Subject: Small robot arm for our handling modules

Hello,

We supply handling modules to builders of small assembly and test machines. Their customers want help with loading, placing and screwdriving at benches where people keep working beside the machine. We need a six-axis collaborative robot arm with a two-finger gripper, as one unit, about 3,000 a year.

The arm must carry 3 kg at the tool face, gripper included, with 500 mm reach. With the gripper pointing down, it must pick parts off the bench 500 mm from the base axis. The gripper should open at least 75 mm. Positions should repeat within 0.2 mm. We need at least 150°/s on the three axes nearest the base and 300°/s on the other three. The elbow should turn 140° each way and the others 300°. The last must turn without end when it drives a screwdriving tool fed from the arm. One fitter lifts the unit on to the bench, so keep it under 13.5 kg.

There is no fence: ISO 10218-1 and ISO/TS 15066 apply. If the supply fails, every axis must stop by itself and hold its load, yet one person must be able to push the arm off somebody. Expect dust and splashes, so IP54 for the arm.

These interfaces are fixed:
- Bench plate: four M6 threads on a 110 mm circle, two 5 mm pins on the same circle midway between bolts and opposite each other, standing 7 mm high, and a 40 mm hole in the middle. The foot may cover a 170 mm circle, mating plug excluded.
- Tool face: ISO 9409-1-50-4-M6, with an eight-pin M8 socket beside it giving 24 V, at least 0.5 A, two digital inputs and two outputs.
- Our controller: 48 V DC, 100 W in ordinary work and 300 W at most, and one RS-485 pair. Its lead must unplug with the arm bolted down. The gripper has its own cable from the controller, which may come up through the plate.

Regards,
Purchasing, handling modules

**Design reasoning**

**How far out the load hangs**

I start with the links. The gripper's tips stand 174 mm beyond the tool face, and the face 81.9 mm beyond the last wrist centre. To touch the bench, that centre must be 256 mm up, or 104 mm above a shoulder axis at 151.9 mm. An upper arm of 243.65 mm and a forearm of 213.25 mm then reach √(456.9² − 104²) = 445 mm, and the wrist's own 85.35 mm makes it 530 mm. The wrist also lies 112 mm to one side, so the tool gets 542 mm from the base axis. At 500 mm the elbow is still bent, so the arm isn't at the edge of its range.

The worst load comes, within 1 N m, with the arm stretched level and the gripper pointing outward. The gripper weighs 0.9 kg, which leaves a part of 2.1 kg. About the shoulder these ask 2.1 × 9.81 × 0.694 + 0.9 × 9.81 × 0.60 = 19.6 N m. I estimate 4.7 kg of arm centred 0.37 m out, another 17 N m. So the shoulder needs about 37 N m just to hold, the elbow about 19 by the same sum, and the first wrist axis 7.2 at its worst tilt.

**Six joints in three sizes**

Motors in the foot with belts up the arm would keep the links light, but belts have to cross joints that turn 300° each way. I put a complete drive in each joint instead: a tee-shaped housing whose output leaves at one end and whose side port carries the neighbouring link. One size for all six would be simplest, but a joint fit for the shoulder weighs about 2 kg. Six of those and the gripper make 12.9 kg, leaving 0.6 kg for foot, tubes and elbow. Three sizes it is: large for base and shoulder, medium for the elbow, small for the wrists.

For gearing, a planetary reducer with 3 arcminutes of play would let the tool wander 0.47 mm at 0.54 m, against 0.2 mm allowed. A strain wave reducer has practically no play, and leaves room for a hollow middle. All are 101:1. With 65 % efficiency, the large motor's 0.65 N m gives 0.65 × 101 × 0.65 = 42.7 N m. I rate that joint at 42 steady and 56 peak. The elbow has 22 and 28; the wrists have 8.9 and 11, limited by their reducers. Each output runs on a crossed roller bearing in the reducer, so no second bearing is needed for tilting loads. The elbow's reducer is a short size 17 set in a bearing made to order, 72 mm across, because a stock unit is wider than that housing allows.

Motors are frameless. The stator is bonded into the housing, which carries off its heat; the magnet ring is bonded to a hollow 42CrMo4 shaft in two thin bearings. Each drive board reads one magnetic ring on the motor shaft and another on a hollow axle fixed to the output. At 17 bits, one count of the output is 0.034 mm at 0.7 m.

**Stopping without power**

A pin thrown into a star on the motor shaft makes a small brake. Fixed rigidly to the shaft, though, the star would stop rotor, shaft and wave generator at once, more than 2 J at 3,030 rpm in the large joint. So the star sits between two dry linings under a wave spring and slips. For the large joint, two faces × 0.35 × 66 N × 13.35 mm gives 0.62 N m. Only the star's own 0.12 J reaches the pin. A spring lifts the pin when power goes; a solenoid holds it down while the arm runs.

Gear friction adds to the slip torque. With ±10 % on the clutch, the joints hold at least 70, 35 and 14 N m, well over the 37, 19 and 7.2 needed. They give way by 105, 53 and 21 N m, under the reducers' momentary limits of 143, 71 and 25. That protects the teeth and lets the outstretched arm yield to a push. Close in, it would take 105 / 0.25 = 420 N, so base, shoulder and elbow can be freed by hand: a rubber button, bonded into a well in the cap, pushes solenoid and pin down. It lies 1.6 mm below the cap's face, 1.1 at the elbow, so that a flat thing leaning on the cap doesn't press it.

**Wires that turn with the arm**

Power and data run from board to board through the side ports and hollow axles, and the wires twist. Over 120 mm, 360° is 3,000° a metre, against 3,440 that the wire bears; in the wrists it is 4,100 against 4,400. The 300° asked makes 3,400 there; how many such twists the wires outlast needs an endurance test. As far as the last joint, each pole has two thin wires, since one thick one bears less twist. The last axis has a four-way slip ring inside its axle, feeding a small board that makes 24 V for the M8 socket. The controller's lead plugs into the back of the foot, where a hand reaches it. The gripper's cable rises through the plate, leaves the foot by a slit grommet and hangs outside the arm.

**Pieces and seams**

The six housings are die-cast in A380: three dies serve 18,000 castings a year. The rooms are drafted, and stock is left where gear, bearings and stator are bored true. The elbow piece is a curved hollow that no steel core can leave, so it is A356, gravity cast round a sand core. The tubes are turned from seamless 6061, 66 mm outside and 55 inside for the upper arm, 54 and 43 for the forearm. At 37 N m the upper tube sees only 2.5 MPa, so strength doesn't set its size. Foot and tool flange are round and full of fits, and are turned from 6061 bar. Caps are moulded in PC-ABS.

Links join by a spigot in a neck, with radial screws, an O-ring, and a 3 mm dowel that allows one position only. An axial flange would need a rim outside the housing. Ten M3 screws at about 2.2 kN each, with friction of 0.15 at 39 mm radius, hold roughly 129 N m, above the 105 at which the brake slips. If tightening leaves them 30 % short, they hold 90, and the dowel takes the other 15 N m: 385 N, or 54 MPa in shear. A split acetal band and a rubber ring cover the screw pockets.

I buy reducers, motors, solenoids, bearings, seals, encoder rings, connectors and the gripper. Its worm locks itself, so a part stays gripped when power fails.

**Building and mending it**

Each joint is built alone: stator, pin and seal into the housing, then the shaft with its clutch, the bearing plate, the reducer, the board, the output with its axle, and last the output's encoder ring. Links are joined from the foot upward, each harness led through before its seam closes. Each joint's board, plugs and cable guide lie under its cap, so three screws open it for service.

**What holds and what doesn't**

The brake star's arms need another shape, which isn't in the model that follows yet. It can't be released until they are put right.

- Payload 3 kg with gripper: met while holding, with 37 of 42, 19 of 22 and 7.2 of 8.9 N m used. The first wrist has only 3.8 N m left below its peak, so the controller must limit acceleration.
- Reach 500 mm: met, 542 mm at bench level. Pointing down, the tool can't work within 112 mm of the base axis, which is what the sideways offsets leave.
- Gripper opening 75 mm: met, 85 mm.
- Repeatability 0.2 mm: to be tested.
- Speeds: met, 180 and 360°/s, but not on all axes under full load at once. That would take about 500 W of mechanical power, so the controller must share out the 300 W.
- Turning: met by the joints, with 160° at the elbow, 360° elsewhere and an endless last axis. Missed at the shoulder on a flat bench: the elbow touches down once the upper arm dips about 27° below level. Missed with the gripper fitted: its outside cable suits work at one bench, and the limits must be set for it. Question to the buyer: are the 180 + 2 × 27 = 234° that a flat bench leaves the shoulder enough, and how far must each axis turn with the gripper on?
- Mass 13.5 kg: met, 11.9 kg by estimate.
- Stop and hold without power: holding met from rest; stopping distance to be tested. Missed in a full-speed stop: the star's arms see about 1.3 GPa. C45 steel would break at about 0.8, so the star is of hardened spring steel, 51CrV4; but that yields from about 1.2, and the arms would still bend. A shape that keeps them below yield has to be worked out for each size, and needs an endurance test.
- Pushing the arm away: not shown yet. Sideways and far out it takes up to 210 N half a metre from the base axis, and a trial must show whether one person manages that without the button. Lifting the loaded arm adds its 37 N m, which makes 284 N there: to be tested. Close in, the 420 N at 0.25 m come from the brake's clutch, 0.617 × 1.1 × 101 / 0.65 = 105 N m. The release buttons of base, shoulder and elbow take all of that away and leave the friction of gear and seals: to be tested. Whether one person can press a button and hold up the sinking arm, 37 / 0.5 = 74 N, has to be tested too. The wrists have no button. The wrists give way at (21 + 7.2) / 0.25 = 113 N at the fingertips, but with the gripper lying along the first wrist axis, 85 mm from it, only at 21 / 0.085 = 247 N even sideways: whether they can do without has to be tested.
- ISO 10218-1 and ISO/TS 15066: to be tested. Contact is judged from motor current, and gear friction blurs it.
- IP54: to be tested.
- Bench plate, tool face, M8 socket (0.6 A) and supply lead: met. The foot has four bolt holes on 110 mm, and a 5 mm hole and slot at least 8 mm deep for the 7 mm pins; the tool face has four M6 on 50 mm, the socket two inputs and two outputs. Foot and connector lie within a 148 mm circle, of 170 allowed. The 100 W in ordinary work is to be tested.

design.py (build123d, millimetres) builds the pieces and their assembly, and ends with product, the parts list, where each made piece names the folder of its shop programs. Its other words: bodies: what moves as one, the first standing still; joins: how the copies of a body hold; joints: a tree, each at 0 in the pose drawn; stops: copies that meet at the end of a range; loops: pins that close a linkage; couples: gears, screws, belts and cables; followers: pushed along until they touch; springs: their two ends; cables: drawn only; order: each copy with the way it comes from, and how far; show: about six seconds of the product at work; stands: false if it is held, hung or bolted down; mounted: what a wall, door or bench holds; carries: the load of its use; yearly: how many are made in a year; spec: the ratings, loads, sizes and flows of such a product; drives: what moves each axis; tools: tool points with their payload; harnesses: wires and cables with their ends, holds and runs, cut to length. Part 1 of 3:

FILE: design.py
"""Six-axis collaborative arm, 3 kg payload and 500 mm reach, with a two-finger gripper."""
import math
from collections import defaultdict
from functools import cache
from types import SimpleNamespace

from build123d import *


# ---------------------------------------------------------------- links and pose
SHOULDER_HEIGHT = 151.9
SHOULDER_OFFSET = 119.8
UPPER_ARM = 243.65
ELBOW_OFFSET = 92.8
FOREARM = 213.25
WRIST_OFFSET = 85.35
FLANGE_OFFSET = 81.9
UPPER_ARM_RISE = 47  # above the horizontal
ELBOW_BEND = 6
WRIST_1_TURN = 135
WRIST_2_TURN = -90
TOOL_TURN = -45  # of the tool flange against the gripper, so that the coupling's screws lie midway between the gripper's
FOOT_TURN = 8

# ---------------------------------------------------------------- threads
PITCH = {2: 0.4, 2.5: 0.45, 3: 0.5, 4: 0.7, 5: 0.8, 6: 1}
CLEARANCE = {2.5: 2.9, 3: 3.4, 4: 4.5, 5: 5.5, 6: 6.6}
CAP_HEAD = {2.5: (4.5, 2), 3: (5.5, 2.5), 5: (8.5, 4), 6: (10, 5)}  # ISO 4762: across, key
BUTTON_HEAD = {2.5: (4.7, 1.4, 1.5), 3: (5.7, 1.65, 2), 4: (7.6, 2.2, 2.5)}  # ISO 7380: across, high, key

# Screws in metal have a sealing threadlock, and take 1.3 N m (M3) or 0.7 (M2.5); those of the output flanges are 12.9 and take 2 or 1.1.
# Screws on caps and cable guides have a nylon patch, and take 0.15 N m.

# ---------------------------------------------------------------- seams: a spigot in a neck, an O-ring at its root, a dowel, radial screws, two rings over them
SLIDE_WALL, RING_WALL = 1.2, 1.1
SLIDE_PLAY = 0.25  # on each side of the slide ring; it clears the radius at the root of a turned neck
RING_GRIP = 0.5  # the rubber ring is moulded this much smaller across than the slide ring; the shoulders on both sides keep it
NECK_STEP = 2
SEAM_CORD, SEAM_CHAMFER = 1, 1.4  # the neck's lead-in squeezes the O-ring by 18 %
SPIGOT_STEP = 6
SPIGOT_WALL = 5.5
SEAM_SCREW_SEAT = 3.7  # below the outside
SEAM_SCREW_LENGTH, SEAT_CORNER = 8, 3
SEAM_PIN, SEAM_PIN_LENGTH, SEAM_PIN_Z = 3, 8, 2.2  # a dowel stands inward from each neck, this far above its shoulder; it clocks the seam and takes torque
PIN_SLOT = 4.3  # depth of the dowel's slot in the spigot's end
SPIGOT_PLAY = 0.07  # in the neck, on the diameter, H7/f7
SLIP = 0.03  # play of a pilot on the diameter, H7/g6
SNUG = 0.02  # play of the two seats that centre the motor shaft, on the diameter, H6/h5
TIGHT = 0.03  # interference of a ground press fit on the diameter
BOND = 0.06  # glue gap on the diameter
LEAD = 0.4  # lead-in chamfer
STOCK = 0.5  # left on cast faces that are machined

# ---------------------------------------------------------------- sizes that all joints share
BARREL_SWELL = 0.3
TOP_STEP = 2.25  # bore under the cap, below the outside
FLOOR = 6.5  # ring that the reducer's screws go through
MOTOR_WALL = 2.3
RIB_WIDTH = 6
BRAKE_BOSS, BOSS_CHEEK, BOSS_TAPER = 13, 1.5, 24  # the brake pin's boss is so wide until so far beyond the pin, and then narrows toward the barrel
PIN_LEAD, PIN_LEAD_DEPTH, BOSS_CORE, BOSS_FLOOR = 3.7, 11, 7, 1.5  # that boss is cored from both ends
RACE_STEP, BRIM_STEP = 5.5, 3.5  # the reducer's crossed rollers and the edge of its flexspline's brim, inside its screws' circle
WINDOW_WIDTH = 12  # cable way from the side port into the barrel
FLANGE_DISC = 4
FLANGE_HUB = 1.5
AXLE_LIP, AXLE_MOUTH = 1.2, 1  # the flange's lip under the axle, and its radius where the bus passes
AXLE_PLAY = 0.05  # the axle is ground this much under size, which is its glue gap in the flange
BUSH_OVERSIZE = 0.1  # of the steady bush's free bore; pressing in closes it by 0.04 to 0.06, which leaves the axle 0.09 to 0.11 of play, and 0.07 when hot
FLANGE_DOWEL_ANGLE, FLANGE_DOWEL_SLOT = 15, 0.3  # the dowel has so much radial room in the circular spline's slot: the pilot centres, the dowel only clocks
CORD, SQUEEZED = 1.5, 1.2  # the O-ring of the foot's lid, free and fitted
SEAL_GRIP = 0.25  # of a shaft seal's rubber case in its bore
FELT, FELT_FITTED = 2, 1.5  # keeps grease from the gap between shaft and axle
OUTPUT_SEAL, SEAL_STEP = 4, 0.5  # width of the lip seal round the circular spline, and the step that it is pressed against
SEAL_GAP = 0.3  # round the output flange, to the housing and to that seal
RELIEF = 0.3  # of the housing's web behind the flexspline's diaphragm
STAR_THICKNESS = 1.5
ARM_ROOT, ARM_NECK, ARM_TIP, ARM_NOSE = 5, 3, 1, 1.5  # widths of the star's arms, and the length of the nose whose flats meet the pin
ARM_BLEND, ARM_CORNER = 4, 0.75
STAR_REACH, STAR_WAY = 1.7, 2.9  # the star's tips, and the milled way that they run in, beyond the stator's radius
SHIM, TRIM, CLUTCH_SPRING, PRESSURE_RING, LINING = 1, 0.3, 1.4, 1, 0.8  # the slip clutch under the star, from the shaft's shoulder up
CLUTCH_WALL, CLUTCH_FLAT, CLUTCH_FLANGE, CLUTCH_STEP = 1.5, 0.5, 1, 0.5  # of the brake hub
CLUTCH_JOURNAL = TRIM + CLUTCH_SPRING + PRESSURE_RING + 2 * LINING + STAR_THICKNESS
CLUTCH_HUB = CLUTCH_JOURNAL + CLUTCH_FLANGE + CLUTCH_STEP
CLUTCH_FLAT_LENGTH = TRIM + CLUTCH_SPRING + PRESSURE_RING + 0.5
CLUTCH_PLAY = 0.2  # of star, pressure ring and trim shim on the hub, on the diameter
PIN_HEAD, PIN_HEAD_HEIGHT, PIN_SHANK, PIN_LENGTH = 7.95, 2.5, 3.95, 10  # brake pin
PIN_POCKET, PIN_BORE = 8, 4.1  # the head has less play than the shank, so that its pocket takes the star's blow and the shank is not bent
PIN_STROKE = 3
SPRING = dict(wire=0.25, outer=3.6, active_coils=8, free_length=14, fitted_length=7)  # 0.9 N down, 0.5 N up
PIN_BORE_DEPTH = PIN_LENGTH + SPRING["fitted_length"]
SOLENOID, SOLENOID_LENGTH, SOLENOID_NOSE = 11, 18, 6
RELEASE_BUTTON, RELEASE_CORE, RELEASE_TOP, RELEASE_REACH, RELEASE_GAP = 13, 6, 4.2, 4, 0.5  # rubber button in a cap: across, its core, that core's ends over and under the seat, and its gap to the solenoid's button
RELEASE_WELL, RELEASE_HOLE, RELEASE_FLARE = 13.4, 8.4, 20  # the well that it lies in, the hole in that well's floor, and the slope of its wall
PLATE = 3.5
WAVE_HEIGHT, WAVE_BITE = 1.6, 0.2  # the bearing's wave washer as fitted; each wave washer is drawn this much higher than its room
POST = 6
PAD_LENGTH, PAD_WIDTH, PAD_CORNER, PAD_GAP, PAD_THICKNESS = 10, 14, 2.5, 0.8, 1  # heat pad under the power stage
ENCODER, ENCODER_RING, ENCODER_GAP, SENSOR_R = 29, 2, 1.4, 11.24  # nonius disc of the iC-MU: across, thick, from its face to the board; the sensor's place
RING_COLLAR = 2.5  # centres the motor's encoder ring on the shaft
RING_LIP, RING_SLIDE = 0.8, 0.7  # the output encoder ring's lip covers the axle's end, and stands clear of it by more than the joint's lengths can stray
RING_KEY, RING_KEY_DEPTH = 2, 2.5  # notch in the axle, in which that ring's key slides
RING_HUB, SET_SCREW, SET_SCREW_LENGTH, SET_SCREW_Z, SET_SCREW_ANGLE = 6.3, 2, 3, 3.3, 200  # the output encoder ring comes off, so that the board can
BOARD = 1.6
NOTCH, PLUG_WAY, PLUG_WAY_CORNER = 6, 9.5, 1.2  # notches in plate and board: for the motor's leads, and for the bus with its plugs
GUARD_BORE, GUARD_WALL, GUARD_SHOULDER, GUARD_DROP, GUARD_LEG = 4.8, 1, 0.7, 4, 1.9  # the guard of the motor's leads
GUIDE_BAR, GUIDE_WIDTH, GUIDE_POST, GUIDE_SLIT, GUIDE_TONGUE = 2, 6.4, 5.9, 1.2, 1.6
DATA_EYE, EYE_PITCH, EYE_SHIFT = 1.7, 3, 1.1  # the data pair's eye lies beside the power wires', which at the port stands aside for it
DOWEL, DOWEL_LENGTH, DOWEL_SUNK = 2, 8, 5
POST_ANGLES = (60, 180, 300)  # from the side port
PLATE_SCREW_ANGLES = (90, 210, 330)
DOWEL_ANGLE, BRAKE_ANGLE, PAD_ANGLE, LEAD_ANGLE = 30, 150, 236, 276
PLATE_SCREW_LENGTH, CAP_SCREW_LENGTH, STUD = 8, 6, 6
CAP_WALL, CAP_DRAFT, CAP_TILT, CAP_FLOOR, RECESS_BLEND = 2, 2, 4, 1.6, 0.8
BEAD, BEAD_HEIGHT, SKIRT = 1.7, 3.2, 0.5
GASKET, GASKET_FITTED = 2, 1.3  # closed-cell foam, soft enough for three small screws in a plastic cap
SLIP_RING, SLIP_RING_LENGTH = 8.4, 14


def slope(degrees):
    return math.tan(math.radians(degrees))


def polar(r, degrees, z=0):
    return (r * math.cos(math.radians(degrees)), r * math.sin(math.radians(degrees)), z)


# Motor shaft, its end in the wave generator, its bearings (name, outside, width, outside of the inner ring), the depth of the front one's seat, its seal (outside, width),
# its wave washer (bore, sheet, newtons), the outsides of the clutch's shims, its linings and the star's ring, the cable axle and its steady bush (outside, length)
LARGE_KIT = SimpleNamespace(name="Large", shaft=20, bore=15, cam=18, bearing=("6804", 32, 7, 23.8), seat=7, seal=(28, 4), wave=(26.4, 0.4, 50),
                            shim=28, lining=30, star=31, axle=14, axle_bore=12, bush=(16, 6), m=3)
SMALL_KIT = SimpleNamespace(name="Small", shaft=15, bore=11, cam=13.5, bearing=("6802", 24, 5, 17.9), seat=4, seal=(21, 3), wave=(19.6, 0.3, 35),
                            shim=22, lining=22, star=25, axle=10, axle_bore=8.5, bush=(12, 5), m=2.5)


class JointSize:
    """One size of joint. Its z runs from the output to the cap, its x out of the side port; the two axes meet at the origin."""

    def __init__(s, **sizes):
        vars(s).update(sizes)
        k = s.kit
        s.m, s.bearing_r, s.bearing_w = k.m, k.bearing[1] / 2, k.bearing[2]
        s.end = -s.out + s.band / 2
        s.high = s.rim + s.r * slope(s.rim_slope) + 1
        s.gear_r, s.top_r, s.spigot_r = s.gear_seat / 2, s.r - TOP_STEP, s.r - SPIGOT_STEP
        s.neck = s.band - 0.3
        s.seam_screw = BUTTON_HEAD[s.m][0] / 2 + 0.45  # from the neck's shoulder
        s.flange_z = -s.out - s.band / 2 + s.neck
        s.output_z = s.flange_z + FLANGE_DISC
        s.seat_z = s.output_z + s.gear_length
        s.race_r, s.race_z = s.gear_circle / 2 - RACE_STEP, s.seat_z - min(7.5, (s.gear_ring + 2.5) / 2)
        s.brim_r = s.gear_circle / 2 - BRIM_STEP
        s.seal_r, s.seal_top = s.gear_r + SEAL_STEP, s.output_z + SEAL_GAP + OUTPUT_SEAL
        s.cam_z = s.output_z + 2.3
        s.cam_top = s.cam_z + 9
        s.shaft_z = s.output_z + FLANGE_HUB + FELT_FITTED
        s.front_z = s.seat_z + 1
        s.stator_z = s.front_z + k.seat + 1 + s.winding
        s.stator_top = s.stator_z + s.stack
        s.star_z = s.stator_top + s.winding + 1.5
        s.shim_z = s.star_z - LINING - PRESSURE_RING - CLUTCH_SPRING - TRIM - SHIM
        s.rear_z = s.shim_z + SHIM + CLUTCH_HUB
        s.pin_r, s.star_r = s.motor / 2 + 3.5, s.motor / 2 + STAR_REACH
        s.pin_z = s.star_z - 0.5 - PIN_HEAD_HEIGHT
        s.plate_z = s.pin_z + PIN_HEAD_HEIGHT + PIN_STROKE
        s.lip_z = s.rear_z + s.bearing_w + WAVE_HEIGHT
        s.hub_z = s.lip_z + 1.3
        s.ring_z = s.hub_z + 0.5
        s.bush_z = s.ring_z - 0.3 - k.bush[1]
        s.board_z = s.ring_z + ENCODER_RING + ENCODER_GAP
        s.board_top = s.board_z + BOARD
        s.board_r = s.r - 3.2
        s.axle_z = s.flange_z + AXLE_LIP
        s.axle_top = s.board_top + ENCODER_GAP + RING_HUB - RING_LIP - RING_SLIDE
        s.guide_r, s.eye_r, s.pad_r = max(s.bearing_r + 5, ENCODER / 2 + 4), s.r - 5.8, s.r - 9.6
        s.boss_z = s.board_top + s.standoff
        s.release_z = s.plate_z + PLATE + SOLENOID_LENGTH + s.release + PIN_STROKE + RELEASE_GAP + RELEASE_REACH


# r: outside; band: seam ring; out, port: to the middles of the two seams; top, crown, rim, post_r: the cap and its screws; clutch: its spring's sheet and newtons;
# window: height of the cable window's middle; release: how far the solenoid's release button stands above it, if it has one
LARGE = JointSize(name="Large", r=45, band=8, out=63, port=SHOULDER_OFFSET - 63, blend=7, top=57, crown=8, rim=32.5, rim_slope=23, post_r=38, seam_screws=10,
                  kit=LARGE_KIT, gear=17, gear_seat=84, gear_length=26.5, gear_ring=19, gear_circle=74, gear_screws=12, spline=60, output_circle=54, output_screws=12,
                  motor=60, stack=14, winding=4.5, air_gap=43, rotor_bore=33, slots=18, poles=20, arms=4, clutch=(0.45, 66),
                  standoff=26, plug_way=9.5, window=5, guide=24, eyes=(3.1, 3.1), release=13)
MEDIUM = JointSize(name="Medium", r=38, band=7.5, out=50, port=50, blend=6, top=49, crown=7, rim=30, rim_slope=19, post_r=31.2, seam_screws=8,
                   kit=LARGE_KIT, gear=17, gear_seat=72, gear_length=18.5, gear_ring=10, gear_circle=66, gear_screws=12, spline=59, output_circle=52, output_screws=8,
                   motor=50, stack=14, winding=4, air_gap=35, rotor_bore=26, slots=18, poles=20, arms=4, clutch=(0.35, 33),
                   standoff=14, plug_way=9.5, window=9, guide=12, eyes=(2.6, 3.1), release=2)
SMALL = JointSize(name="Small", r=32, band=6.5, out=46, port=WRIST_OFFSET - 46, blend=3.5, top=43.5, crown=6, rim=27.5, rim_slope=14, post_r=25.5, seam_screws=8,
                  kit=SMALL_KIT, gear=11, gear_seat=58, gear_length=21, gear_ring=14, gear_circle=52.5, gear_screws=6, spline=42, output_circle=35, output_screws=6,
                  motor=40, stack=12, winding=3.6, air_gap=25.5, rotor_bore=17, slots=12, poles=14, arms=2, clutch=(0.25, 17),
                  standoff=11, plug_way=7.3, window=7, guide=12, eyes=(2.6, 2.8), release=0)
RATIO = 101  # 200 teeth on the held flexspline, 202 on the turning circular spline
GEAR_SCREW_GRIP = 6

# ---------------------------------------------------------------- foot, tubes, elbow, tool flange
FOOT, FOOT_SKIRT = 128, 17
FOOT_CIRCLE, FOOT_POCKET, FOOT_CLAMP = 110, 11, 12  # four M6 bolts
PLUG, PLUG_LOW, PLUG_HIGH, PLUG_PROUD = FOOT_POCKET, 20, 67, 0.4  # rubber plugs in the bolt pockets
PLUG_CORE, PLUG_CORE_DEPTH = 7, 22
PLUG_RIB, PLUG_RIB_HEIGHT, PLUG_NOSE = 11.3, 2, 1.5  # only this rib grips, over a tapered nose, so that a thumb seats the plug
PRY_HEIGHT, PRY_DEPTH = 1.5, 1.5  # notch for a screwdriver, which levers on the pocket's lip
FOOT_LIP, FOOT_LIP_CUT, FOOT_LIP_CIRCLE = 28, 10, 130
FOOT_PIN, FOOT_PIN_DEPTH, FOOT_PIN_SLOT = 5, 8, 2  # a hole and a slot for locating pins
FOOT_ROOM, FOOT_LEDGE, FOOT_BORE = 92, 20, 36  # the gripper's cable comes up through the bench into the room under the lid
EARTH_ROOM, EARTH_LEDGE, LID_SEAL = 64, 60, 65
FOOT_TOP = SHOULDER_HEIGHT - LARGE.out - LARGE.band / 2
CABLE, CABLE_HEIGHT = 6, 9
GROMMET, GROMMET_LENGTH, GROMMET_COLLAR, GROMMET_PROUD = 9, 12, 11, 3
LID, LID_SHEET, LID_CIRCLE, LID_SCREWS = 88, 2, 76, 4
INLET_HEIGHT, INLET_SEAT, INLET_FACE, INLET_HOLE = 36, 53, 36, 16.5  # the base connector's seat on the back of the foot, where a hand reaches its plug
INLET_FLANGE, INLET_FLANGE_HEIGHT, INLET_CIRCLE, INLET_BACK, INLET_PINS = 25.7, 2.7, 28, 12, 7  # M17 square-flange socket, holes on a 19.8 square; the circle of its pins
EARTH_R, EARTH_ANGLE = 25, 190
UPPER_TUBE, UPPER_BORE = 66, 55
UPPER_LENGTH = UPPER_ARM - LARGE.port - MEDIUM.port  # between the middles of its seams
FORE_TUBE, FORE_BORE = 54, 43
ELBOW_PORT, ELBOW_DROP, ELBOW_WALL = 49, ELBOW_OFFSET - MEDIUM.out, 4.5
FORE_LENGTH = FOREARM - ELBOW_PORT - SMALL.port
SHOULDER_FLARE, ELBOW_FLARE, FORE_FLARE = (3.5, 15), (1.5, 8), (1.5, 6.5)  # lengths of a tube end's collar and of its flare
TOOL, TOOL_CIRCLE, TOOL_RECESS, TOOL_PIN, TOOL_DEPTH, TOOL_THREAD = 63, 50, 31.5, 6, 6.2, 8  # ISO 9409-1-50-4-M6
TOOL_SHOULDER = -SMALL.out - SMALL.band / 2
TOOL_FLOOR = -FLANGE_OFFSET + 13
TOOL_SOCKET_Z, TOOL_SOCKET_SEAT, TOOL_SOCKET_FACE = -58, 30.7, 12  # M8 socket on the far side
TOOL_BOARD, TOOL_POST_R, TOOL_POST, TOOL_POST_ANGLES = 48, 19.5, 6, (0, 180)
TOOL_BOARD_Z = TOOL_FLOOR + TOOL_POST
TOOL_PINS = {"AI2": "white", "AI3": "brown", "DI1": "green", "DI0": "yellow", "+24V": "grey", "DO1": "pink", "DO0": "blue", "GND": "red"}  # of the M8 socket
TOOL_BOARD_SOCKETS = {"J1": (4.5, 1.5), "J2": (-4.5, 1.5), "J3": (0, -11)}  # power, data, tool socket

# ---------------------------------------------------------------- gripper, drawn shut; x across the fingers, z from its own base
GRIPPER, COUPLING, COUPLING_RECESS, COUPLING_EDGE = 75, 11, 3, 3
DIAMOND_SHANK, DIAMOND_HEAD, DIAMOND_PLAY, DIAMOND_LAND, DIAMOND_FLANK = 5, 5, 0.02, 1.5, 30  # the coupling's diamond pin: lengths, its head's play (f7), lands and their flanks' slope
OUTLET_WIDTH, OUTLET_PROUD, OUTLET_SLEEVE = 22, 2, 4  # the block on the coupling where its cable leaves
GRIPPER_SCREWS, GRIPPER_SCREW_SEAT = [(x, y) for x in (-25, 25) for y in (-14.5, 14.5)], 6
KNUCKLE_PIVOT, LINK_PIVOT = Vector(30.6, 54.9), Vector(12.7, 61.4)
LINK = Vector(polar(57.15, 95.5))
KNUCKLE_END = KNUCKLE_PIVOT + Vector(polar(32, 39))
FINGER_HEEL, FINGER_PIVOT = KNUCKLE_PIVOT + LINK, LINK_PIVOT + LINK
KNUCKLE_WIDTH, BAR_WIDTH, FINGER_WIDTH, LINK_WIDTH, GRIPPER_PIN = 10, 20, 22, 39, 4
TIP_Z, TIP_END, TIP_PAD = 126, 163, 1.5
GRIPPER_OVAL = (46, 31)
COVER_Z, COVER_Y = 30, 20.3
SCOOP = ((52, 20, 0), (82, 12, 6))  # the hollow between a cover's middle screws: z, width and depth at both ends
COVER_SCREWS = [(side * x, z) for x, z in ((31, 35), (12.5, 59), (19, 75)) for side in (1, -1)]
GRIP_SWING, WORM, WORM_RATIO = 46, 12, 50


# ================================================================ sketches and features that recur
def half_section(points, rounds=()):
    """Half a section through the z axis, from (r, z) points; rounds: (index, radius) of the corners that are rounded."""
    with BuildSketch(Plane.XZ) as section:
        Polygon(*points, align=None)
        for index, radius in rounds:
            fillet(section.vertices().sort_by_distance((*points[index], 0))[0], radius)
    return section.sketch


def ring_section(inner, outer, low, high, edge=0):
    """A ring's section between two diameters, its edges broken."""
    a, b = inner / 2, outer / 2
    if not edge:
        return half_section([(a, low), (b, low), (b, high), (a, high)])
    return half_section([(a, low + edge), (a + edge, low), (b - edge, low), (b, low + edge), (b, high - edge), (b - edge, high), (a + edge, high), (a, high - edge)])


UP, DOWN = (Align.CENTER, Align.CENTER, Align.MIN), (Align.CENTER, Align.CENTER, Align.MAX)
ALONG_X, OVER = Rot(0, 90, 0), Rot(180, 0, 0)


def hole(place, d, depth, **more):
    """A hole that goes in along -z of its place."""
    return dict(place=place, d=d, depth=depth, **more)


def tapped(place, m, depth, pitch=None):
    pitch = pitch or PITCH[m]
    return hole(place, round(m - pitch, 2), depth + 2 * pitch + 0.3 * m, tap=m, tap_depth=depth, pitch=pitch)


def drill(holes):
    """Cuts the holes in the part that is being built."""
    cutters = []
    for h in holes:
        r, depth = h["d"] / 2, h["depth"]
        mouth = [(h["tap"] / 2, 0), (h["tap"] / 2, -h["tap_depth"]), (r, -h["tap_depth"])] if "tap" in h else [(r, 0)]
        point = 0 if h.get("flat") else 0.6 * r
        section = half_section([(0, 0), *mouth, (r, point - depth), (0, -depth)])
        cutters.append(h["place"] * Solid.revolve(section.face(), 360, Axis.Z))
    add(cutters, mode=Mode.SUBTRACT)


def circle_of(diameter, count, z, start=0):
    return [Pos(polar(diameter / 2, start + 360 * i / count, z)) for i in range(count)]


def round_the_seam(s, r, z):
    """The seam screws' places round a z axis, each looking outward."""
    return [Rot(0, 0, 360 * (i + 0.5) / s.seam_screws) * Pos(r, 0, z) * ALONG_X for i in range(s.seam_screws)]


def seam_pin_place(s):
    return Pos(s.r - NECK_STEP, 0, SEAM_PIN_Z) * ALONG_X


def neck_holes(s, shoulder):
    """Holes round a neck that rises along z of the place of its shoulder."""
    return [*[hole(shoulder * p, CLEARANCE[s.m], SPIGOT_STEP - NECK_STEP) for p in round_the_seam(s, s.r - SEAM_SCREW_SEAT, s.seam_screw)],
            hole(shoulder * seam_pin_place(s), SEAM_PIN - 0.02, SPIGOT_STEP, ream=True)]


@cache
def screw_seats(s):
    """Flat-floored pockets that sink the screw heads into a neck; its shoulder lies on z = 0."""
    with BuildPart() as seats:
        with BuildSketch():
            with PolarLocations(s.r - SEAM_SCREW_SEAT + SEAT_CORNER + 1, s.seam_screws, 180 / s.seam_screws):
                RectangleRounded(2 * SEAT_CORNER + 2, BUTTON_HEAD[s.m][0] + 2 * SEAT_CORNER, SEAT_CORNER)
        extrude(amount=s.neck)
    return seats.part


def spigot_holes(s, face):
    """Tapped holes round a spigot that hangs along -z from the face that the neck butts on."""
    return [tapped(face * p, s.m, SPIGOT_WALL + 1.2) for p in round_the_seam(s, s.spigot_r, s.seam_screw - s.neck)]


@cache
def pin_slot(s):
    """The slot for the neck's dowel, in a spigot that hangs from z = 0."""
    with BuildPart() as slot:
        with Locations((s.spigot_r - SPIGOT_WALL / 2, 0, -s.band)):
            Box(SPIGOT_WALL + 1, SEAM_PIN + SLIP, PIN_SLOT, align=UP)
    return slot.part


def spigot_outline(s):
    """From the spigot's free end up to the face that the neck butts on, at z = 0."""
    r = s.spigot_r - SPIGOT_PLAY / 2
    return [(r - LEAD, -s.band), (r, LEAD - s.band), (r, 0)]


@cache
def neck_cut(s):
    """What is machined off a cast port to leave its neck; the shoulder lies on z = 0."""
    outer, far, depth = s.r - NECK_STEP, s.neck + 3, s.neck - s.band - 1
    with BuildPart() as cut:
        revolve(half_section([(0, depth), (s.spigot_r, depth), (s.spigot_r, s.neck - SEAM_CHAMFER), (s.spigot_r + SEAM_CHAMFER, s.neck), (outer, s.neck),
                              (outer, 0), (s.r + 0.5, 0), (s.r + 0.5, far), (0, far)]), Axis.Z)
    return cut.part


# ================================================================ joint housing
def rim_plane(s, lift=0):
    return Plane(Pos(0, 0, s.rim + lift) * Rot(0, -s.rim_slope, 0))


def port_shoulder(s):
    return Pos(s.port - s.band / 2, 0, 0) * ALONG_X


@cache
def housing_skin(s):
    """The tee as it leaves the die, before its rooms."""
    shoulder = s.port - s.band / 2
    with BuildPart() as skin:
        with Locations(Pos(0, 0, s.end - STOCK - 5) * Rot(0, 0, 180)):
            Cylinder(s.r + BARREL_SWELL, 3 * s.r, align=UP)
        with Locations(ALONG_X):
            Cylinder(s.r - BARREL_SWELL, 2 * s.r, align=UP)
        fillet(skin.edges().filter_by(GeomType.BSPLINE), s.blend)
        split(bisect_by=Plane.XY.offset(s.end - STOCK))
        split(bisect_by=rim_plane(s), keep=Keep.BOTTOM)
        split(bisect_by=Plane.YZ.offset(shoulder + STOCK), keep=Keep.BOTTOM)
        with Locations(Pos(shoulder + STOCK, 0, 0) * ALONG_X):
            Cone(s.r - NECK_STEP + STOCK + 0.2, s.r - NECK_STEP + STOCK - 0.1, s.neck, align=UP)
    return skin.part


@cache
def motor_room(s):
    """The room on the cap's side: round the motor tube, in it, and in the bearing boss."""
    tube, floor, wall, boss, lip = s.motor / 2, s.seat_z + FLOOR, s.seat_z + 4, s.front_z + s.kit.seat, s.kit.seal[0] / 2 - 1
    mouth, foot = s.top_r - 0.3, s.top_r - 0.3 - (s.high - floor) * slope(1.2)
    with BuildPart() as room:
        revolve(half_section([(0, s.high), (mouth, s.high), (foot, floor), (tube + MOTOR_WALL + 0.5, floor), (tube + MOTOR_WALL, s.stator_top),
                              (tube - 0.4, s.stator_top), (tube - 1.1, wall), (s.bearing_r + 3.1, wall), (s.bearing_r + 2.8, boss),
                              (s.bearing_r - 0.35, boss), (s.bearing_r - 0.75, s.front_z + STOCK), (lip - 0.4, s.front_z + STOCK),
                              (lip - 0.6, s.seat_z - STOCK), (0, s.seat_z - STOCK)], [(2, 0.8), (3, 0.8), (6, 1), (7, 0.8)]), Axis.Z)
        top, half, cheek = s.plate_z + STOCK, max(RIB_WIDTH - 0.6, 2 * s.m) / 2, s.pin_r + BOSS_CHEEK
        rib = [(tube + 2, half), (s.r + 1, half)]
        pin_boss = [(tube + 1, BRAKE_BOSS / 2), (cheek, BRAKE_BOSS / 2), (s.top_r, BRAKE_BOSS / 2 - (s.top_r - cheek) * slope(BOSS_TAPER))]
        for angle in (DOWEL_ANGLE, BRAKE_ANGLE, *PLATE_SCREW_ANGLES):  # ribs from the motor tube to the barrel
            side = pin_boss if angle == BRAKE_ANGLE else rib
            with BuildSketch(Plane.XY.offset(top).rotated((0, 0, angle))):
                Polygon(*[(x, -y) for x, y in side], *side[::-1], align=None)
            extrude(amount=floor - 1 - top, taper=-1.5, mode=Mode.SUBTRACT)
        with Locations(polar(s.pin_r, BRAKE_ANGLE, s.pin_z + STOCK)):
            Cone(PIN_POCKET / 2 - 0.8, PIN_POCKET / 2 - 0.4, s.plate_z - s.pin_z, align=UP)
            Cone(PIN_LEAD / 2 - PIN_LEAD_DEPTH * slope(3), PIN_LEAD / 2, PIN_LEAD_DEPTH, align=DOWN)
    return room.part


@cache
def gear_room(s):
    seal, low = s.kit.seal[0] / 2, s.seat_z - s.kit.seal[1]
    mouth, seat, web = s.gear_r - 0.1, s.seat_z - STOCK, s.seat_z + RELIEF
    boss = min(s.bearing_r + 3, pitch_radius(s) - 1)  # the seal's boss carries the bearing's shoulder
    with BuildPart() as room:
        revolve(half_section([(0, s.end - STOCK), (mouth, s.end - STOCK), (mouth - (seat - s.end) * slope(1.5), seat), (s.brim_r + 1, seat),
                              (s.brim_r, web), (boss, web), (boss - 0.3, low), (seal - 0.35, low), (seal - 0.6, seat), (0, seat)],
                             [(5, 0.8)]), Axis.Z)
        depth = s.pin_z - PIN_BORE_DEPTH - BOSS_FLOOR - seat
        with Locations(polar(s.pin_r + 1, BRAKE_ANGLE, seat)):
            Cone(BOSS_CORE / 2, BOSS_CORE / 2 - depth * slope(4), depth, align=UP)
    return room.part


@cache
def port_room(s):
    """The room in the side port, down to the barrel's wall, and the cable window through that wall."""
    mouth, r = s.port - s.band / 2 + s.neck + STOCK, s.spigot_r - 0.35
    with BuildPart() as room:
        with Locations(ALONG_X):
            Cone(r - mouth * slope(2), r, mouth, align=UP)
        Cylinder(s.r + BARREL_SWELL - 0.8, 2 * s.r, rotation=(0, 0, 180), mode=Mode.SUBTRACT)
        with BuildSketch(Plane.YZ.offset(s.r + 1)):
            with Locations((0, s.window)):
                RectangleRounded(WINDOW_WIDTH, 0.75 * s.r, 3)
        extrude(amount=-7, taper=4)
    return room.part


@cache
def housing_casting(s):
    with BuildPart() as casting:
        add(housing_skin(s))
        for room in (motor_room, gear_room, port_room):
            add(room(s), mode=Mode.SUBTRACT)
    return casting.part


def gear_screw_places(s, z):
    return circle_of(s.gear_circle, s.gear_screws, z, 0 if s.gear_screws == 6 else 15)


def housing_holes(s):
    return [*[tapped(p * OVER, s.m, FLOOR + 1) for p in gear_screw_places(s, s.seat_z)],
            *[tapped(Pos(polar(s.post_r, a, s.plate_z)), s.m, 6) for a in PLATE_SCREW_ANGLES],
            hole(Pos(polar(s.post_r, DOWEL_ANGLE, s.plate_z)), DOWEL - 0.02, DOWEL_SUNK + 2, ream=True),
            *neck_holes(s, port_shoulder(s))]


def housing_bores(s):
    """Radius, mouth and floor of each bore: those that open to the gear side, and those that open to the cap's side."""
    seal = s.kit.seal[0] / 2
    return ({"output seal seat": (s.seal_r, s.end, s.seal_top), "reducer seat": (s.gear_r, s.seal_top, s.seat_z), "seal seat": (seal, s.seat_z - s.kit.seal[1], s.seat_z)},
            {"plate seat": (s.top_r, s.high + 1, s.plate_z), "way of the brake star": (s.motor / 2 + STAR_WAY, s.plate_z, s.stator_top + s.winding),
             "stator seat": (s.motor / 2 + BOND / 2, s.stator_top, s.stator_z), "bearing seat": (s.bearing_r + SNUG / 2, s.front_z + s.kit.seat, s.front_z)})


def make_housing(s):
    below, above = housing_bores(s)
    with BuildPart() as housing:
        add(housing_casting(s))
        split(bisect_by=Plane.XY.offset(s.end))
        for name, (r, mouth, floor) in (below | above).items():
            inner = s.brim_r if name == "reducer seat" else 0
            edge = [(r, mouth)] if name in ("reducer seat", "way of the brake star") else [(r + LEAD, mouth), (r, mouth + math.copysign(LEAD, floor - mouth))]
            revolve(half_section([(inner, mouth), *edge, (r, floor), (inner, floor)]), Axis.Z, mode=Mode.SUBTRACT)
        Cylinder(s.kit.seal[0] / 2 - 1, 2 * s.out, mode=Mode.SUBTRACT)
        add(port_shoulder(s) * neck_cut(s), mode=Mode.SUBTRACT)
        add(port_shoulder(s) * screw_seats(s), mode=Mode.SUBTRACT)
        with Locations(polar(s.pin_r, BRAKE_ANGLE, s.pin_z)):
            Cylinder(PIN_POCKET / 2, s.plate_z - s.pin_z, align=UP, mode=Mode.SUBTRACT)
            Cylinder(PIN_BORE / 2, PIN_BORE_DEPTH, align=DOWN, mode=Mode.SUBTRACT)
        drill(housing_holes(s))
    return housing.part


# ================================================================ cap, gasket and seam rings
@cache
def cap_dome(s, inset):
    """The cap's drafted wall and leaning top, or the room that lies so far inside them."""
    low = s.rim - s.r * slope(s.rim_slope) - 6
    r = s.r + 0.6 - inset
    with BuildPart() as dome:
        with Locations((0, 0, low)):
            Cone(r, r - 2 * s.r * slope(CAP_DRAFT), 2 * s.r, align=UP)
        split(bisect_by=Plane(Pos(0, 0, s.top - inset) * Rot(0, -CAP_TILT, 0)), keep=Keep.BOTTOM)
        fillet(dome.faces().filter_by(GeomType.PLANE).sort_by(Axis.Z)[-1].edges(), s.crown - inset)
    return dome.part


def rim_disc(s, r, low, high, edge=0):
    """A slice of an upright cylinder between two planes parallel to the housing's rim."""
    with BuildPart() as disc:
        Cylinder(r, 2 * s.r, align=UP)
        split(bisect_by=rim_plane(s, high), keep=Keep.BOTTOM)
        if edge:
            fillet(disc.edges().filter_by(GeomType.ELLIPSE), edge)
        split(bisect_by=rim_plane(s, low))
    return disc.part


def cap_recess(s):
    return BUTTON_HEAD[s.m][0] / 2 + 0.4


def release_place(s):
    """The floor of the release button's well, over the brake's solenoid."""
    return Pos(polar(s.pin_r, BRAKE_ANGLE, s.release_z))


@cache
def cap_skin(s):
    with BuildPart() as skin:
        add(cap_dome(s, 0))
        split(bisect_by=rim_plane(s, 1))
        add(rim_disc(s, s.r + BEAD, -SKIRT, BEAD_HEIGHT - SKIRT, 1))
        with Locations([polar(s.post_r, a, s.boss_z + CAP_FLOOR) for a in POST_ANGLES]):
            Cone(cap_recess(s), cap_recess(s) + 0.4, 15, align=UP, mode=Mode.SUBTRACT)
        fillet(skin.edges(Select.NEW).filter_by(lambda e: e.geom_type in (GeomType.BSPLINE, GeomType.ELLIPSE)), RECESS_BLEND)
        if s.release:
            with Locations(release_place(s)):
                Cone(RELEASE_WELL / 2, RELEASE_WELL / 2 + 15 * slope(RELEASE_FLARE), 15, align=UP, mode=Mode.SUBTRACT)
    return skin.part


@cache
def cap_room(s):
    with BuildPart() as room:
        add(cap_dome(s, CAP_WALL))
        for angle in POST_ANGLES:  # screw bosses, each tied into the wall
            with BuildSketch(Plane.XY.offset(s.boss_z).rotated((0, 0, angle))):
                SlotCenterPoint((s.post_r + 4, 0), (s.post_r, 0), 2 * cap_recess(s) + 2.6)
            extrude(amount=15, taper=-1.5, mode=Mode.SUBTRACT)
        if s.release:  # the release button's well, tied into the wall too, and the hole in its floor
            with Locations([polar(s.pin_r + out, BRAKE_ANGLE, s.release_z - CAP_FLOOR) for out in (0, 2)]):
                Cone(RELEASE_WELL / 2 + 1.3, RELEASE_WELL / 2 + 1.3 + 15 * slope(RELEASE_FLARE), 15, align=UP, mode=Mode.SUBTRACT)
            with Locations(release_place(s) * Pos(0, 0, -CAP_FLOOR)):
                Cylinder(RELEASE_HOLE / 2, CAP_FLOOR, align=UP)
        add(rim_disc(s, s.r + BARREL_SWELL + 0.3, -3, GASKET_FITTED))
        with Locations([polar(s.post_r, a, s.boss_z) for a in POST_ANGLES]):
            Cylinder(CLEARANCE[s.m] / 2, CAP_FLOOR, align=UP)
    return room.part


def make_cap(s):
    with BuildPart() as cap:
        add(cap_skin(s))
        add(cap_room(s), mode=Mode.SUBTRACT)
    return cap.part


def make_release_button():
    """Its foot is bonded to the floor of the cap's well. Its skirt folds under a finger and springs back; its core pushes the solenoid's button"""
    core, foot = RELEASE_CORE / 2, RELEASE_BUTTON / 2
    with BuildPart() as button:
        revolve(half_section([(0, -RELEASE_REACH), (core, -RELEASE_REACH), (core, RELEASE_TOP - 0.7), (foot - 1.7, 0), (foot, 0), (foot, 0.8), (foot - 1.2, 0.8),
                              (core + 0.3, RELEASE_TOP), (0, RELEASE_TOP)]), Axis.Z)
    return button.part


def gasket_ovals(s):
    """Half axes of the gasket's outside and of its opening."""
    return [(r / math.cos(math.radians(s.rim_slope)), r) for r in (s.r + 0.5, s.top_r + 0.3)]


def make_cap_gasket(s):
    """Flat, and oval because the rim is cut on a slant"""
    outside, opening = gasket_ovals(s)
    with BuildPart() as gasket:
        with BuildSketch():
            Ellipse(*outside)
            Ellipse(*opening, mode=Mode.SUBTRACT)
        extrude(amount=GASKET)
    return gasket.part


def make_seam_ring(s):
    bore = 2 * (s.r - NECK_STEP + SLIDE_WALL) - RING_GRIP
    with BuildPart() as ring:
        revolve(ring_section(bore, bore + 2 * RING_WALL, 0, s.neck - 0.1), Axis.Z)
        fillet(ring.edges().filter_by(GeomType.CIRCLE).sort_by(SortBy.RADIUS)[-2:], 0.3)
    return ring.part


def make_slide_ring(s):
    """A split band that lies over the screw heads"""
    inner, outer, high, draft = s.r - NECK_STEP, s.r - NECK_STEP + SLIDE_WALL, s.neck - 2 * SLIDE_PLAY, 0.04
    with BuildPart() as ring:
        revolve(half_section([(inner + draft, 0), (outer - draft, 0), (outer, high / 2), (outer - draft, high), (inner + draft, high), (inner, high / 2)]), Axis.Z, 358)
    return ring.part


# ================================================================ turning parts of a joint
def pitch_radius(s):
    return s.gear * 1.27  # a reducer's size is its pitch circle in tenths of an inch


def pilot_radius(s):
    return round(pitch_radius(s) + 1)


def output_flange_outline(s):
    """Outside and inside, each from the spigot's end upward; the face that the next neck butts on lies on z = 0."""
    rim, pilot, top, axle = s.seal_r - SEAL_GAP, pilot_radius(s) - SLIP / 2, FLANGE_DISC + FLANGE_HUB, s.kit.axle / 2
    room, bore = s.spigot_r - SPIGOT_WALL, s.kit.axle_bore / 2
    outside = [*spigot_outline(s), (rim, 0), (rim, FLANGE_DISC - 0.3), (rim - 0.3, FLANGE_DISC), (pilot, FLANGE_DISC), (pilot, top - LEAD), (pilot - LEAD, top)]
    inside = [(room + LEAD, -s.band), (room, LEAD - s.band), (room, 0), (bore, 0), (bore, AXLE_LIP), (axle, AXLE_LIP), (axle, top - LEAD), (axle + LEAD, top)]
    return outside, inside


def flange_dowel_place(s, z):
    return Pos(polar(s.output_circle / 2 - 0.5, FLANGE_DOWEL_ANGLE, z))


def output_flange_holes(s):
    return [*[hole(p, CLEARANCE[s.m], FLANGE_DISC + 2) for p in circle_of(s.output_circle, s.output_screws, FLANGE_DISC)],
            hole(flange_dowel_place(s, FLANGE_DISC), DOWEL - 0.02, FLANGE_DISC + 2, ream=True), *spigot_holes(s, Location())]


def head_pockets(s):
    """Places where a head of the output flange's screws needs room in the spigot's wall."""
    return circle_of(s.output_circle, s.output_screws, 0) if s.output_circle / 2 + s.m > s.spigot_r - SPIGOT_WALL else []


def turned(outline):
    outside, inside = outline
    return half_section([*outside, *inside[::-1]])


def make_output_flange(s):
    """Carries the next link and the cable axle, and covers the output seal; flange sealant lies between it and the circular spline"""
    with BuildPart() as flange:
        revolve(turned(output_flange_outline(s)), Axis.Z)
        fillet(flange.edges().filter_by(GeomType.CIRCLE).group_by(SortBy.RADIUS)[0].sort_by(Axis.Z)[0], AXLE_MOUTH)
        add(pin_slot(s), mode=Mode.SUBTRACT)
        drill([*output_flange_holes(s), *[hole(p, 2 * s.m, s.band + 1, flat=True) for p in head_pockets(s)]])
    return flange.part


def axle_outline(s):
    r, bore, length = (s.kit.axle - AXLE_PLAY) / 2, s.kit.axle_bore / 2, s.axle_top - s.axle_z
    return [(r - 0.3, 0), (r, 0.3), (r, length - 0.3), (r - 0.3, length)], [(bore + 0.1, 0), (bore, 0.1), (bore, length - 0.1), (bore + 0.1, length)]


def make_axle(s):
    """Shields the wires from the motor shaft and brings the output's angle back to the board.
    Its foot is bonded in the flange; its head runs in the steady bush, which also holds it true while the bond cures"""
    with BuildPart() as axle:
        revolve(turned(axle_outline(s)), Axis.Z)
        with Locations((-s.kit.axle / 2, 0, s.axle_top - s.axle_z)):
            Box(4, RING_KEY, RING_KEY_DEPTH, align=DOWN, mode=Mode.SUBTRACT)
    return axle.part


def shaft_steps(s):
    """Diameter, start and end of each step of the motor shaft."""
    d, front, ring = s.kit.shaft, s.front_z + s.bearing_w, s.ring_z - RING_COLLAR
    return {"wave generator": (s.kit.cam + TIGHT, s.shaft_z, s.cam_top), "seal and front bearing": (d + 0.01, s.cam_top, front), "shoulder": (d + 2.6, front, s.stator_z - 2),
            "collar": (s.rotor_bore + 1.6, s.stator_z - 2, s.stator_z), "rotor": (s.rotor_bore - BOND, s.stator_z, s.shim_z),
            "brake and rear bearing": (d + 0.01, s.shim_z, ring), "encoder ring": (d - 1 - BOND, ring, s.ring_z)}


def motor_shaft_outline(s, steps=None):
    steps, outside = list((steps or shaft_steps(s)).values()), []
    for before, (d, low, high), after in zip([(0,), *steps], steps, [*steps[1:], (0,)]):
        r = d / 2
        outside += [(r - 0.2, low), (r, low + 0.35)] if before[0] < d else [(r, low)]
        outside += [(r, high - 0.35), (r - 0.2, high)] if after[0] < d else [(r, high)]
    bore, bush, low, high = s.kit.bore / 2, s.kit.bush[0] / 2, steps[0][1], steps[-1][2]
    return outside, [(bore + 0.3, low), (bore, low + 0.3), (bore, s.bush_z), (bush, s.bush_z), (bush, high - 0.3), (bush + 0.3, high)]


def make_motor_shaft(s):
    """Hardened where the seal's lip runs, then ground"""
    with BuildPart() as shaft:
        revolve(turned(motor_shaft_outline(s)), Axis.Z)
    return shaft.part


def clutch_journal(k):
    return k.shaft + 2 * CLUTCH_WALL


def brake_hub_outline(k, stock=0):
    r, flange, back, bore, lead = clutch_journal(k) / 2, k.lining / 2, CLUTCH_HUB - CLUTCH_STEP, (k.shaft + 0.01 - TIGHT) / 2 - stock, 0.3 + stock
    return ([(r - 0.3, 0), (r, 0.3), (r, CLUTCH_JOURNAL), (flange, CLUTCH_JOURNAL), (flange, back), (r - 0.2, back), (r - 0.2, CLUTCH_HUB)],
            [(bore + lead, 0), (bore, lead), (bore, CLUTCH_HUB - lead), (bore + lead, CLUTCH_HUB)])


def make_brake_hub(k):
    """Pressed on down to the shim; the trim shim round its journal lies under the spring alone, and sets the clutch. Its two flats drive the pressure ring"""
    with BuildPart() as hub:
        revolve(turned(brake_hub_outline(k)), Axis.Z)
        with PolarLocations(clutch_journal(k) / 2, 2):
            Box(2 * CLUTCH_FLAT, k.shaft, CLUTCH_FLAT_LENGTH, align=UP, mode=Mode.SUBTRACT)
    return hub.part


def pressure_ring_sizes(k):
    """Outside, bore, and the bore across its flats."""
    bore = clutch_journal(k) + CLUTCH_PLAY
    return k.lining + 1, bore, bore - 2 * CLUTCH_FLAT


def make_pressure_ring(k):
    """Slides on the hub's flats; the clutch spring presses it and its lining against the star"""
    outside, bore, flats = pressure_ring_sizes(k)
    with BuildPart() as ring:
        Cylinder(outside / 2, PRESSURE_RING, align=UP)
        with BuildSketch():
            Circle(bore / 2)
            Rectangle(flats, outside, mode=Mode.INTERSECT)
        extrude(amount=PRESSURE_RING, mode=Mode.SUBTRACT)
    return ring.part


def star_bore(s):
    return clutch_journal(s.kit) + CLUTCH_PLAY


def make_brake_star(s):
    """Rides on the brake hub between two linings. Its arms are so few that the pin rises by the star's whole thickness between two, at full speed.
    It is light and springy, because the pin stops it dead: with 0.12 J and 0.9 kN at most"""
    ring = s.kit.star / 2
    side = [(ring - 0.5, ARM_ROOT / 2), (s.star_r - ARM_NOSE, ARM_NECK / 2), (s.star_r, ARM_TIP / 2)]
    with BuildPart() as star:
        with BuildSketch() as blank:
            Circle(ring)
            with PolarLocations(0, s.arms):
                Polygon(*[(x, -y) for x, y in side], *side[::-1], align=None)
            for corners, radius in ((lambda v: Vector(v).length < ring + 1, ARM_BLEND), (lambda v: Vector(v).length > s.star_r - ARM_NOSE, ARM_CORNER)):
                fillet(blank.vertices().filter_by(corners), radius)
            Circle(star_bore(s) / 2, mode=Mode.SUBTRACT)
        extrude(amount=STAR_THICKNESS)
    return star.part


def brake_pin_outline(stock=0):
    r, head, edge = PIN_SHANK / 2 + stock, PIN_HEAD / 2 + stock, 0.1 + stock
    return [(0, -PIN_LENGTH), (r - 0.3, -PIN_LENGTH), (r, 0.3 - PIN_LENGTH), (r, 0), (head, 0), (head, PIN_HEAD_HEIGHT - edge), (head - edge, PIN_HEAD_HEIGHT), (0, PIN_HEAD_HEIGHT)]


def make_brake_pin():
    """The spring lifts its head into the path of the star, where the housing's pocket still backs it; the solenoid holds it down"""
    with BuildPart() as pin:
        revolve(half_section(brake_pin_outline()), Axis.Z)
    return pin.part


def make_brake_spring():
    with BuildPart() as spring:
        revolve(ring_section(SPRING["outer"] - 2 * SPRING["wire"], SPRING["outer"], 0, SPRING["fitted_length"]), Axis.Z)
    return spring.part


# ================================================================ heat sink plate, board and cable guide
def post_places(s):
    return [*[polar(s.post_r, a) for a in POST_ANGLES], polar(s.guide_r, 0)]


def plug_way(s):
    """The notch by the side port, through which the bus and its plugs come up."""
    with BuildSketch() as notch:
        with Locations((s.top_r, 0)):
            RectangleRounded(2 * s.plug_way, PLUG_WAY, PLUG_WAY_CORNER)
    return notch.sketch


@cache
def plate_skin(s):
    """The plate as cast, before its rooms; it lies where it does in the joint."""
    low, top, edge, hub = s.plate_z - STOCK, s.plate_z + PLATE, s.top_r + STOCK, s.bearing_r + 2.4
    with BuildPart() as plate:
        revolve(half_section([(0, low), (edge + 0.15, low), (edge - 0.1, top), (hub + 0.4, top), (hub, s.hub_z), (0, s.hub_z)], [(3, 0.8)]), Axis.Z)
        height = s.board_z + STOCK - top
        with Locations([Pos(p) * Pos(0, 0, top) for p in post_places(s)]):
            Cone(POST / 2 + height * slope(2), POST / 2, height, align=UP)
        with BuildSketch(Plane.XY.offset(top)):  # ties the cable guide's post to the hub
            with Locations((s.guide_r, 0)):
                Rectangle(s.guide_r - s.bearing_r - 1, POST - 1, align=(Align.MAX, Align.CENTER))
        extrude(amount=s.hub_z - top, taper=2)
        with BuildSketch(Plane.XY.offset(top).rotated((0, 0, PAD_ANGLE))):
            with Locations((s.pad_r, 0)):
                RectangleRounded(PAD_LENGTH + 1, PAD_WIDTH + 1, 3)
        extrude(amount=height - PAD_GAP, taper=2)
        with BuildSketch(Plane.XY.offset(low).rotated((0, 0, LEAD_ANGLE))):  # for the motor's leads
            SlotCenterPoint((s.r, 0), (s.eye_r, 0), NOTCH + 1)
        extrude(amount=PLATE + STOCK, taper=-4, mode=Mode.SUBTRACT)
        extrude(Pos(0, 0, low) * plug_way(s), amount=PLATE + STOCK, taper=-4, mode=Mode.SUBTRACT)
    return plate.part


@cache
def plate_rooms(s):
    low, lip = s.plate_z - STOCK, s.kit.shaft / 2 + 1.5
    with BuildPart() as rooms:
        revolve(half_section([(0, low), (s.bearing_r - 0.3, low), (s.bearing_r - 0.8, s.lip_z - STOCK), (lip + 0.15, s.lip_z - STOCK), (lip, s.hub_z), (0, s.hub_z)]), Axis.Z)
        with BuildSketch(Plane.XY.offset(low).rotated((0, 0, PAD_ANGLE))):
            with Locations((s.pad_r, 0)):
                RectangleRounded(PAD_LENGTH - 4, PAD_WIDTH - 4, 1.8)
        extrude(amount=s.board_z - PAD_GAP - 2.5 - low, taper=2.5)
    return rooms.part


def plate_holes(s):
    top = s.plate_z + PLATE
    return [*[tapped(Pos(p) * Pos(0, 0, s.board_z), s.m, 6) for p in post_places(s)],
            *[hole(Pos(polar(s.post_r, a, top)), CLEARANCE[s.m], PLATE + 2) for a in PLATE_SCREW_ANGLES],
            hole(Pos(polar(s.post_r, DOWEL_ANGLE, top)), DOWEL + SLIP, PLATE + 2, ream=True),
            tapped(Pos(polar(s.pin_r, BRAKE_ANGLE, top)), SOLENOID_NOSE, PLATE + 1, 0.5)]

def make_heat_sink_plate(s):
    """Holds the rear bearing and the solenoid, carries the board and cools its power stage"""
    pilot, top = s.top_r - SNUG / 2, s.plate_z + PLATE
    with BuildPart() as plate:
        add(plate_skin(s))
        add(plate_rooms(s), mode=Mode.SUBTRACT)
        revolve(half_section([(0, s.lip_z), (s.bearing_r, s.lip_z), (s.bearing_r, s.plate_z + LEAD), (s.bearing_r + LEAD, s.plate_z), (pilot - LEAD, s.plate_z),
                              (pilot, s.plate_z + LEAD), (pilot, s.board_z), (0, s.board_z)]), Axis.Z, mode=Mode.INTERSECT)
        with Locations(Rot(0, 0, PAD_ANGLE) * Pos(s.pad_r, 0, s.board_z - PAD_GAP)):
            Box(PAD_LENGTH + 1, PAD_WIDTH + 1, 2, align=UP, mode=Mode.SUBTRACT)
        drill(plate_holes(s))
    return plate.part


def make_heat_pad():
    with BuildPart() as pad:
        with BuildSketch():
            RectangleRounded(PAD_LENGTH, PAD_WIDTH, PAD_CORNER)
        extrude(amount=PAD_THICKNESS)
    return pad.part


def socket_spots(s):
    """Where the drive board's sockets stand: power and data from the port, the same from the axle, brake"""
    r = 0.6 * s.r
    return {"J1": (r + 1, 27), "J2": (r + 3, -25), "J3": (r, 97), "J4": (max(r - 3.5, ENCODER / 2 + 2), 66), "J6": (s.pin_r - 1, 121)}


def make_drive_board(s):
    with BuildPart() as board:
        with BuildSketch():
            Circle(s.board_r)
            Circle(s.kit.axle / 2 + 0.75, mode=Mode.SUBTRACT)
            add(plug_way(s), mode=Mode.SUBTRACT)
            for angle, r, width in ((LEAD_ANGLE, s.eye_r, NOTCH), (BRAKE_ANGLE, s.pin_r, SOLENOID + 1)):
                SlotCenterPoint(polar(s.r, angle), polar(r, angle), width, mode=Mode.SUBTRACT)
            with Locations(post_places(s)):
                Circle(s.m / 2 + 0.1, mode=Mode.SUBTRACT)
        extrude(amount=BOARD)
    return board.part


def make_lead_guard(s):
    """Lines the plate's notch and fences the motor's leads off from the brake star; its shoulder lies on the plate, at z = 0, and the board holds it down"""
    with BuildPart() as guard:
        for wall, length in ((GUARD_WALL + GUARD_SHOULDER, s.board_z - s.plate_z - PLATE - 0.1), (GUARD_WALL, -PLATE - GUARD_DROP)):
            with BuildSketch():
                SlotCenterPoint((NOTCH, 0), (0, 0), GUARD_BORE + 2 * wall)
                SlotCenterPoint((NOTCH, 0), (0, 0), GUARD_BORE, mode=Mode.SUBTRACT)
                split(bisect_by=Plane.YZ.offset(GUARD_LEG), keep=Keep.BOTTOM)
            extrude(amount=length, taper=0.6)
    return guard.part


def guide_eyes(s):
    """x, y and diameter of each of the cable guide's eyes."""
    return {("power", "axle"): (0, 0, s.eyes[0]), ("data", "axle"): (EYE_PITCH, 0, DATA_EYE),
            ("power", "port"): (s.eye_r, EYE_SHIFT, s.eyes[1]), ("data", "port"): (s.eye_r, EYE_SHIFT - EYE_PITCH, DATA_EYE)}


def make_cable_guide(s):
    """Holds the power wires and the data pair over the axle and at the board's edge, where its post in the notch clocks it; they clip in through slits.
    A tongue reaches down between them and the brake star"""
    r, under = GUIDE_WIDTH / 2, s.guide - GUIDE_BAR
    with BuildPart() as guide:
        with BuildSketch(Plane.XY.offset(s.guide)):
            SlotCenterPoint((s.eye_r / 2 - 0.5, 0), (0, 0), GUIDE_WIDTH + 0.2)
        extrude(amount=-GUIDE_BAR, taper=2)
        with Locations((s.guide_r, 0, under)):
            Cone(r - under * slope(0.6), r, under, align=DOWN)
        with BuildSketch(Plane.XY.offset(s.guide)):
            with Locations((s.eye_r - r, 0)):
                RectangleRounded(GUIDE_POST, PLUG_WAY - 0.1, 2, align=(Align.MIN, Align.CENTER))
        extrude(amount=-s.guide - BOARD, taper=0.6)
        with BuildSketch(Plane.XY.offset(s.guide)):
            with Locations((s.eye_r - r + 0.5, 0)):
                SlotOverall(PLUG_WAY - 1, GUIDE_TONGUE, rotation=90)
        extrude(amount=s.plate_z - GUARD_DROP - s.board_top - s.guide, taper=0.5)
        with BuildSketch(Plane.XY.offset(under)):  # under its eyes the post is an open channel
            with Locations((s.eye_r + GUIDE_TONGUE - 0.2, 0)):
                RectangleRounded(GUIDE_WIDTH, PLUG_WAY - 2 * GUIDE_TONGUE, 0.8)
        extrude(amount=-under - BOARD, taper=-0.6, mode=Mode.SUBTRACT)
        for x, y, eye in guide_eyes(s).values():
            with Locations((x, y, s.guide)):
                CounterSinkHole(eye / 2, eye / 2 + LEAD, counter_sink_angle=90)
        with Locations((s.guide_r, 0, 0)):
            Cone(s.m / 2 + 0.35, s.m / 2 + 0.1, s.guide, align=UP, mode=Mode.SUBTRACT)
        for x, y, length, turn in ((EYE_PITCH, 0, EYE_PITCH + 2 * r, 180), (s.eye_r, EYE_SHIFT, 2 * r, 0), (s.eye_r, EYE_SHIFT, EYE_PITCH, -90)):
            with BuildSketch(Plane(Pos(x, y, s.guide) * Rot(0, 0, turn))):
                Rectangle(length, GUIDE_SLIT, align=(Align.MIN, Align.CENTER))
            extrude(amount=-GUIDE_BAR, taper=-0.6, mode=Mode.SUBTRACT)
    return guide.part


# ================================================================ foot, tubes, elbow and tool flange
def neck_outline(s, z):
    """Outside and inside of a turned neck whose shoulder lies at z."""
    top = z + s.neck
    return [(s.r - NECK_STEP, z), (s.r - NECK_STEP, top)], [(s.spigot_r, top - SEAM_CHAMFER), (s.spigot_r + SEAM_CHAMFER, top)]


def foot_outline():
    outer, inner = neck_outline(LARGE, FOOT_TOP)
    r, room, bore, seat = FOOT / 2, FOOT_ROOM / 2, FOOT_BORE / 2, FOOT_TOP - 1.5
    rebate, earth = LID_SEAL / 2 + CORD, EARTH_ROOM / 2
    return ([(r - 0.5, 0), (r, 0.5), (r, FOOT_SKIRT - 4), (r - 1.1, FOOT_SKIRT + 4, 30), (LARGE.r, FOOT_TOP), *outer],
            [(room + 1, 0), (room, 1), (room, FOOT_LEDGE), (rebate, FOOT_LEDGE), (rebate, FOOT_LEDGE + SQUEEZED), (earth, FOOT_LEDGE + SQUEEZED), (earth, EARTH_LEDGE),
             (bore + 1, EARTH_LEDGE), (bore, EARTH_LEDGE + 1), (bore, seat), (LARGE.spigot_r, seat), *inner])


def curved(outline):
    """As turned(), where a point's third number is the radius of the arc that leads to it: positive if it bulges, negative if it is hollow."""
    outside, inside = outline
    points = [*outside, *inside[::-1], outside[0]]
    with BuildSketch(Plane.XZ) as section:
        with BuildLine():
            for a, b in zip(points, points[1:]):
                RadiusArc(a[:2], b[:2], -b[2]) if len(b) == 3 else Line(a[:2], b)
        make_face()
    return section.sketch


GROMMET_PLACE = Pos(-FOOT / 2, 0, CABLE_HEIGHT) * Rot(0, -90, 0)
INLET_PLACE = Pos(0, INLET_SEAT, INLET_HEIGHT) * Rot(-90, 0, 0)
EARTH_PLACE = Pos(polar(EARTH_R, EARTH_ANGLE, EARTH_LEDGE)) * OVER  # this ledge is masked from the anodising
LID_PLACE = Pos(0, 0, FOOT_LEDGE) * Rot(0, 0, 180 / LID_SCREWS) * OVER


def foot_holes():
    return [*[tapped(p, 4, 9) for p in (EARTH_PLACE, *[LID_PLACE * p for p in circle_of(LID_CIRCLE, LID_SCREWS, 0)])],
            hole(INLET_PLACE, INLET_HOLE, 30), *[tapped(INLET_PLACE * p, 3, 7) for p in circle_of(INLET_CIRCLE, 4, 0, 45)],
            hole(GROMMET_PLACE, GROMMET, 23), *neck_holes(LARGE, Pos(0, 0, FOOT_TOP))]
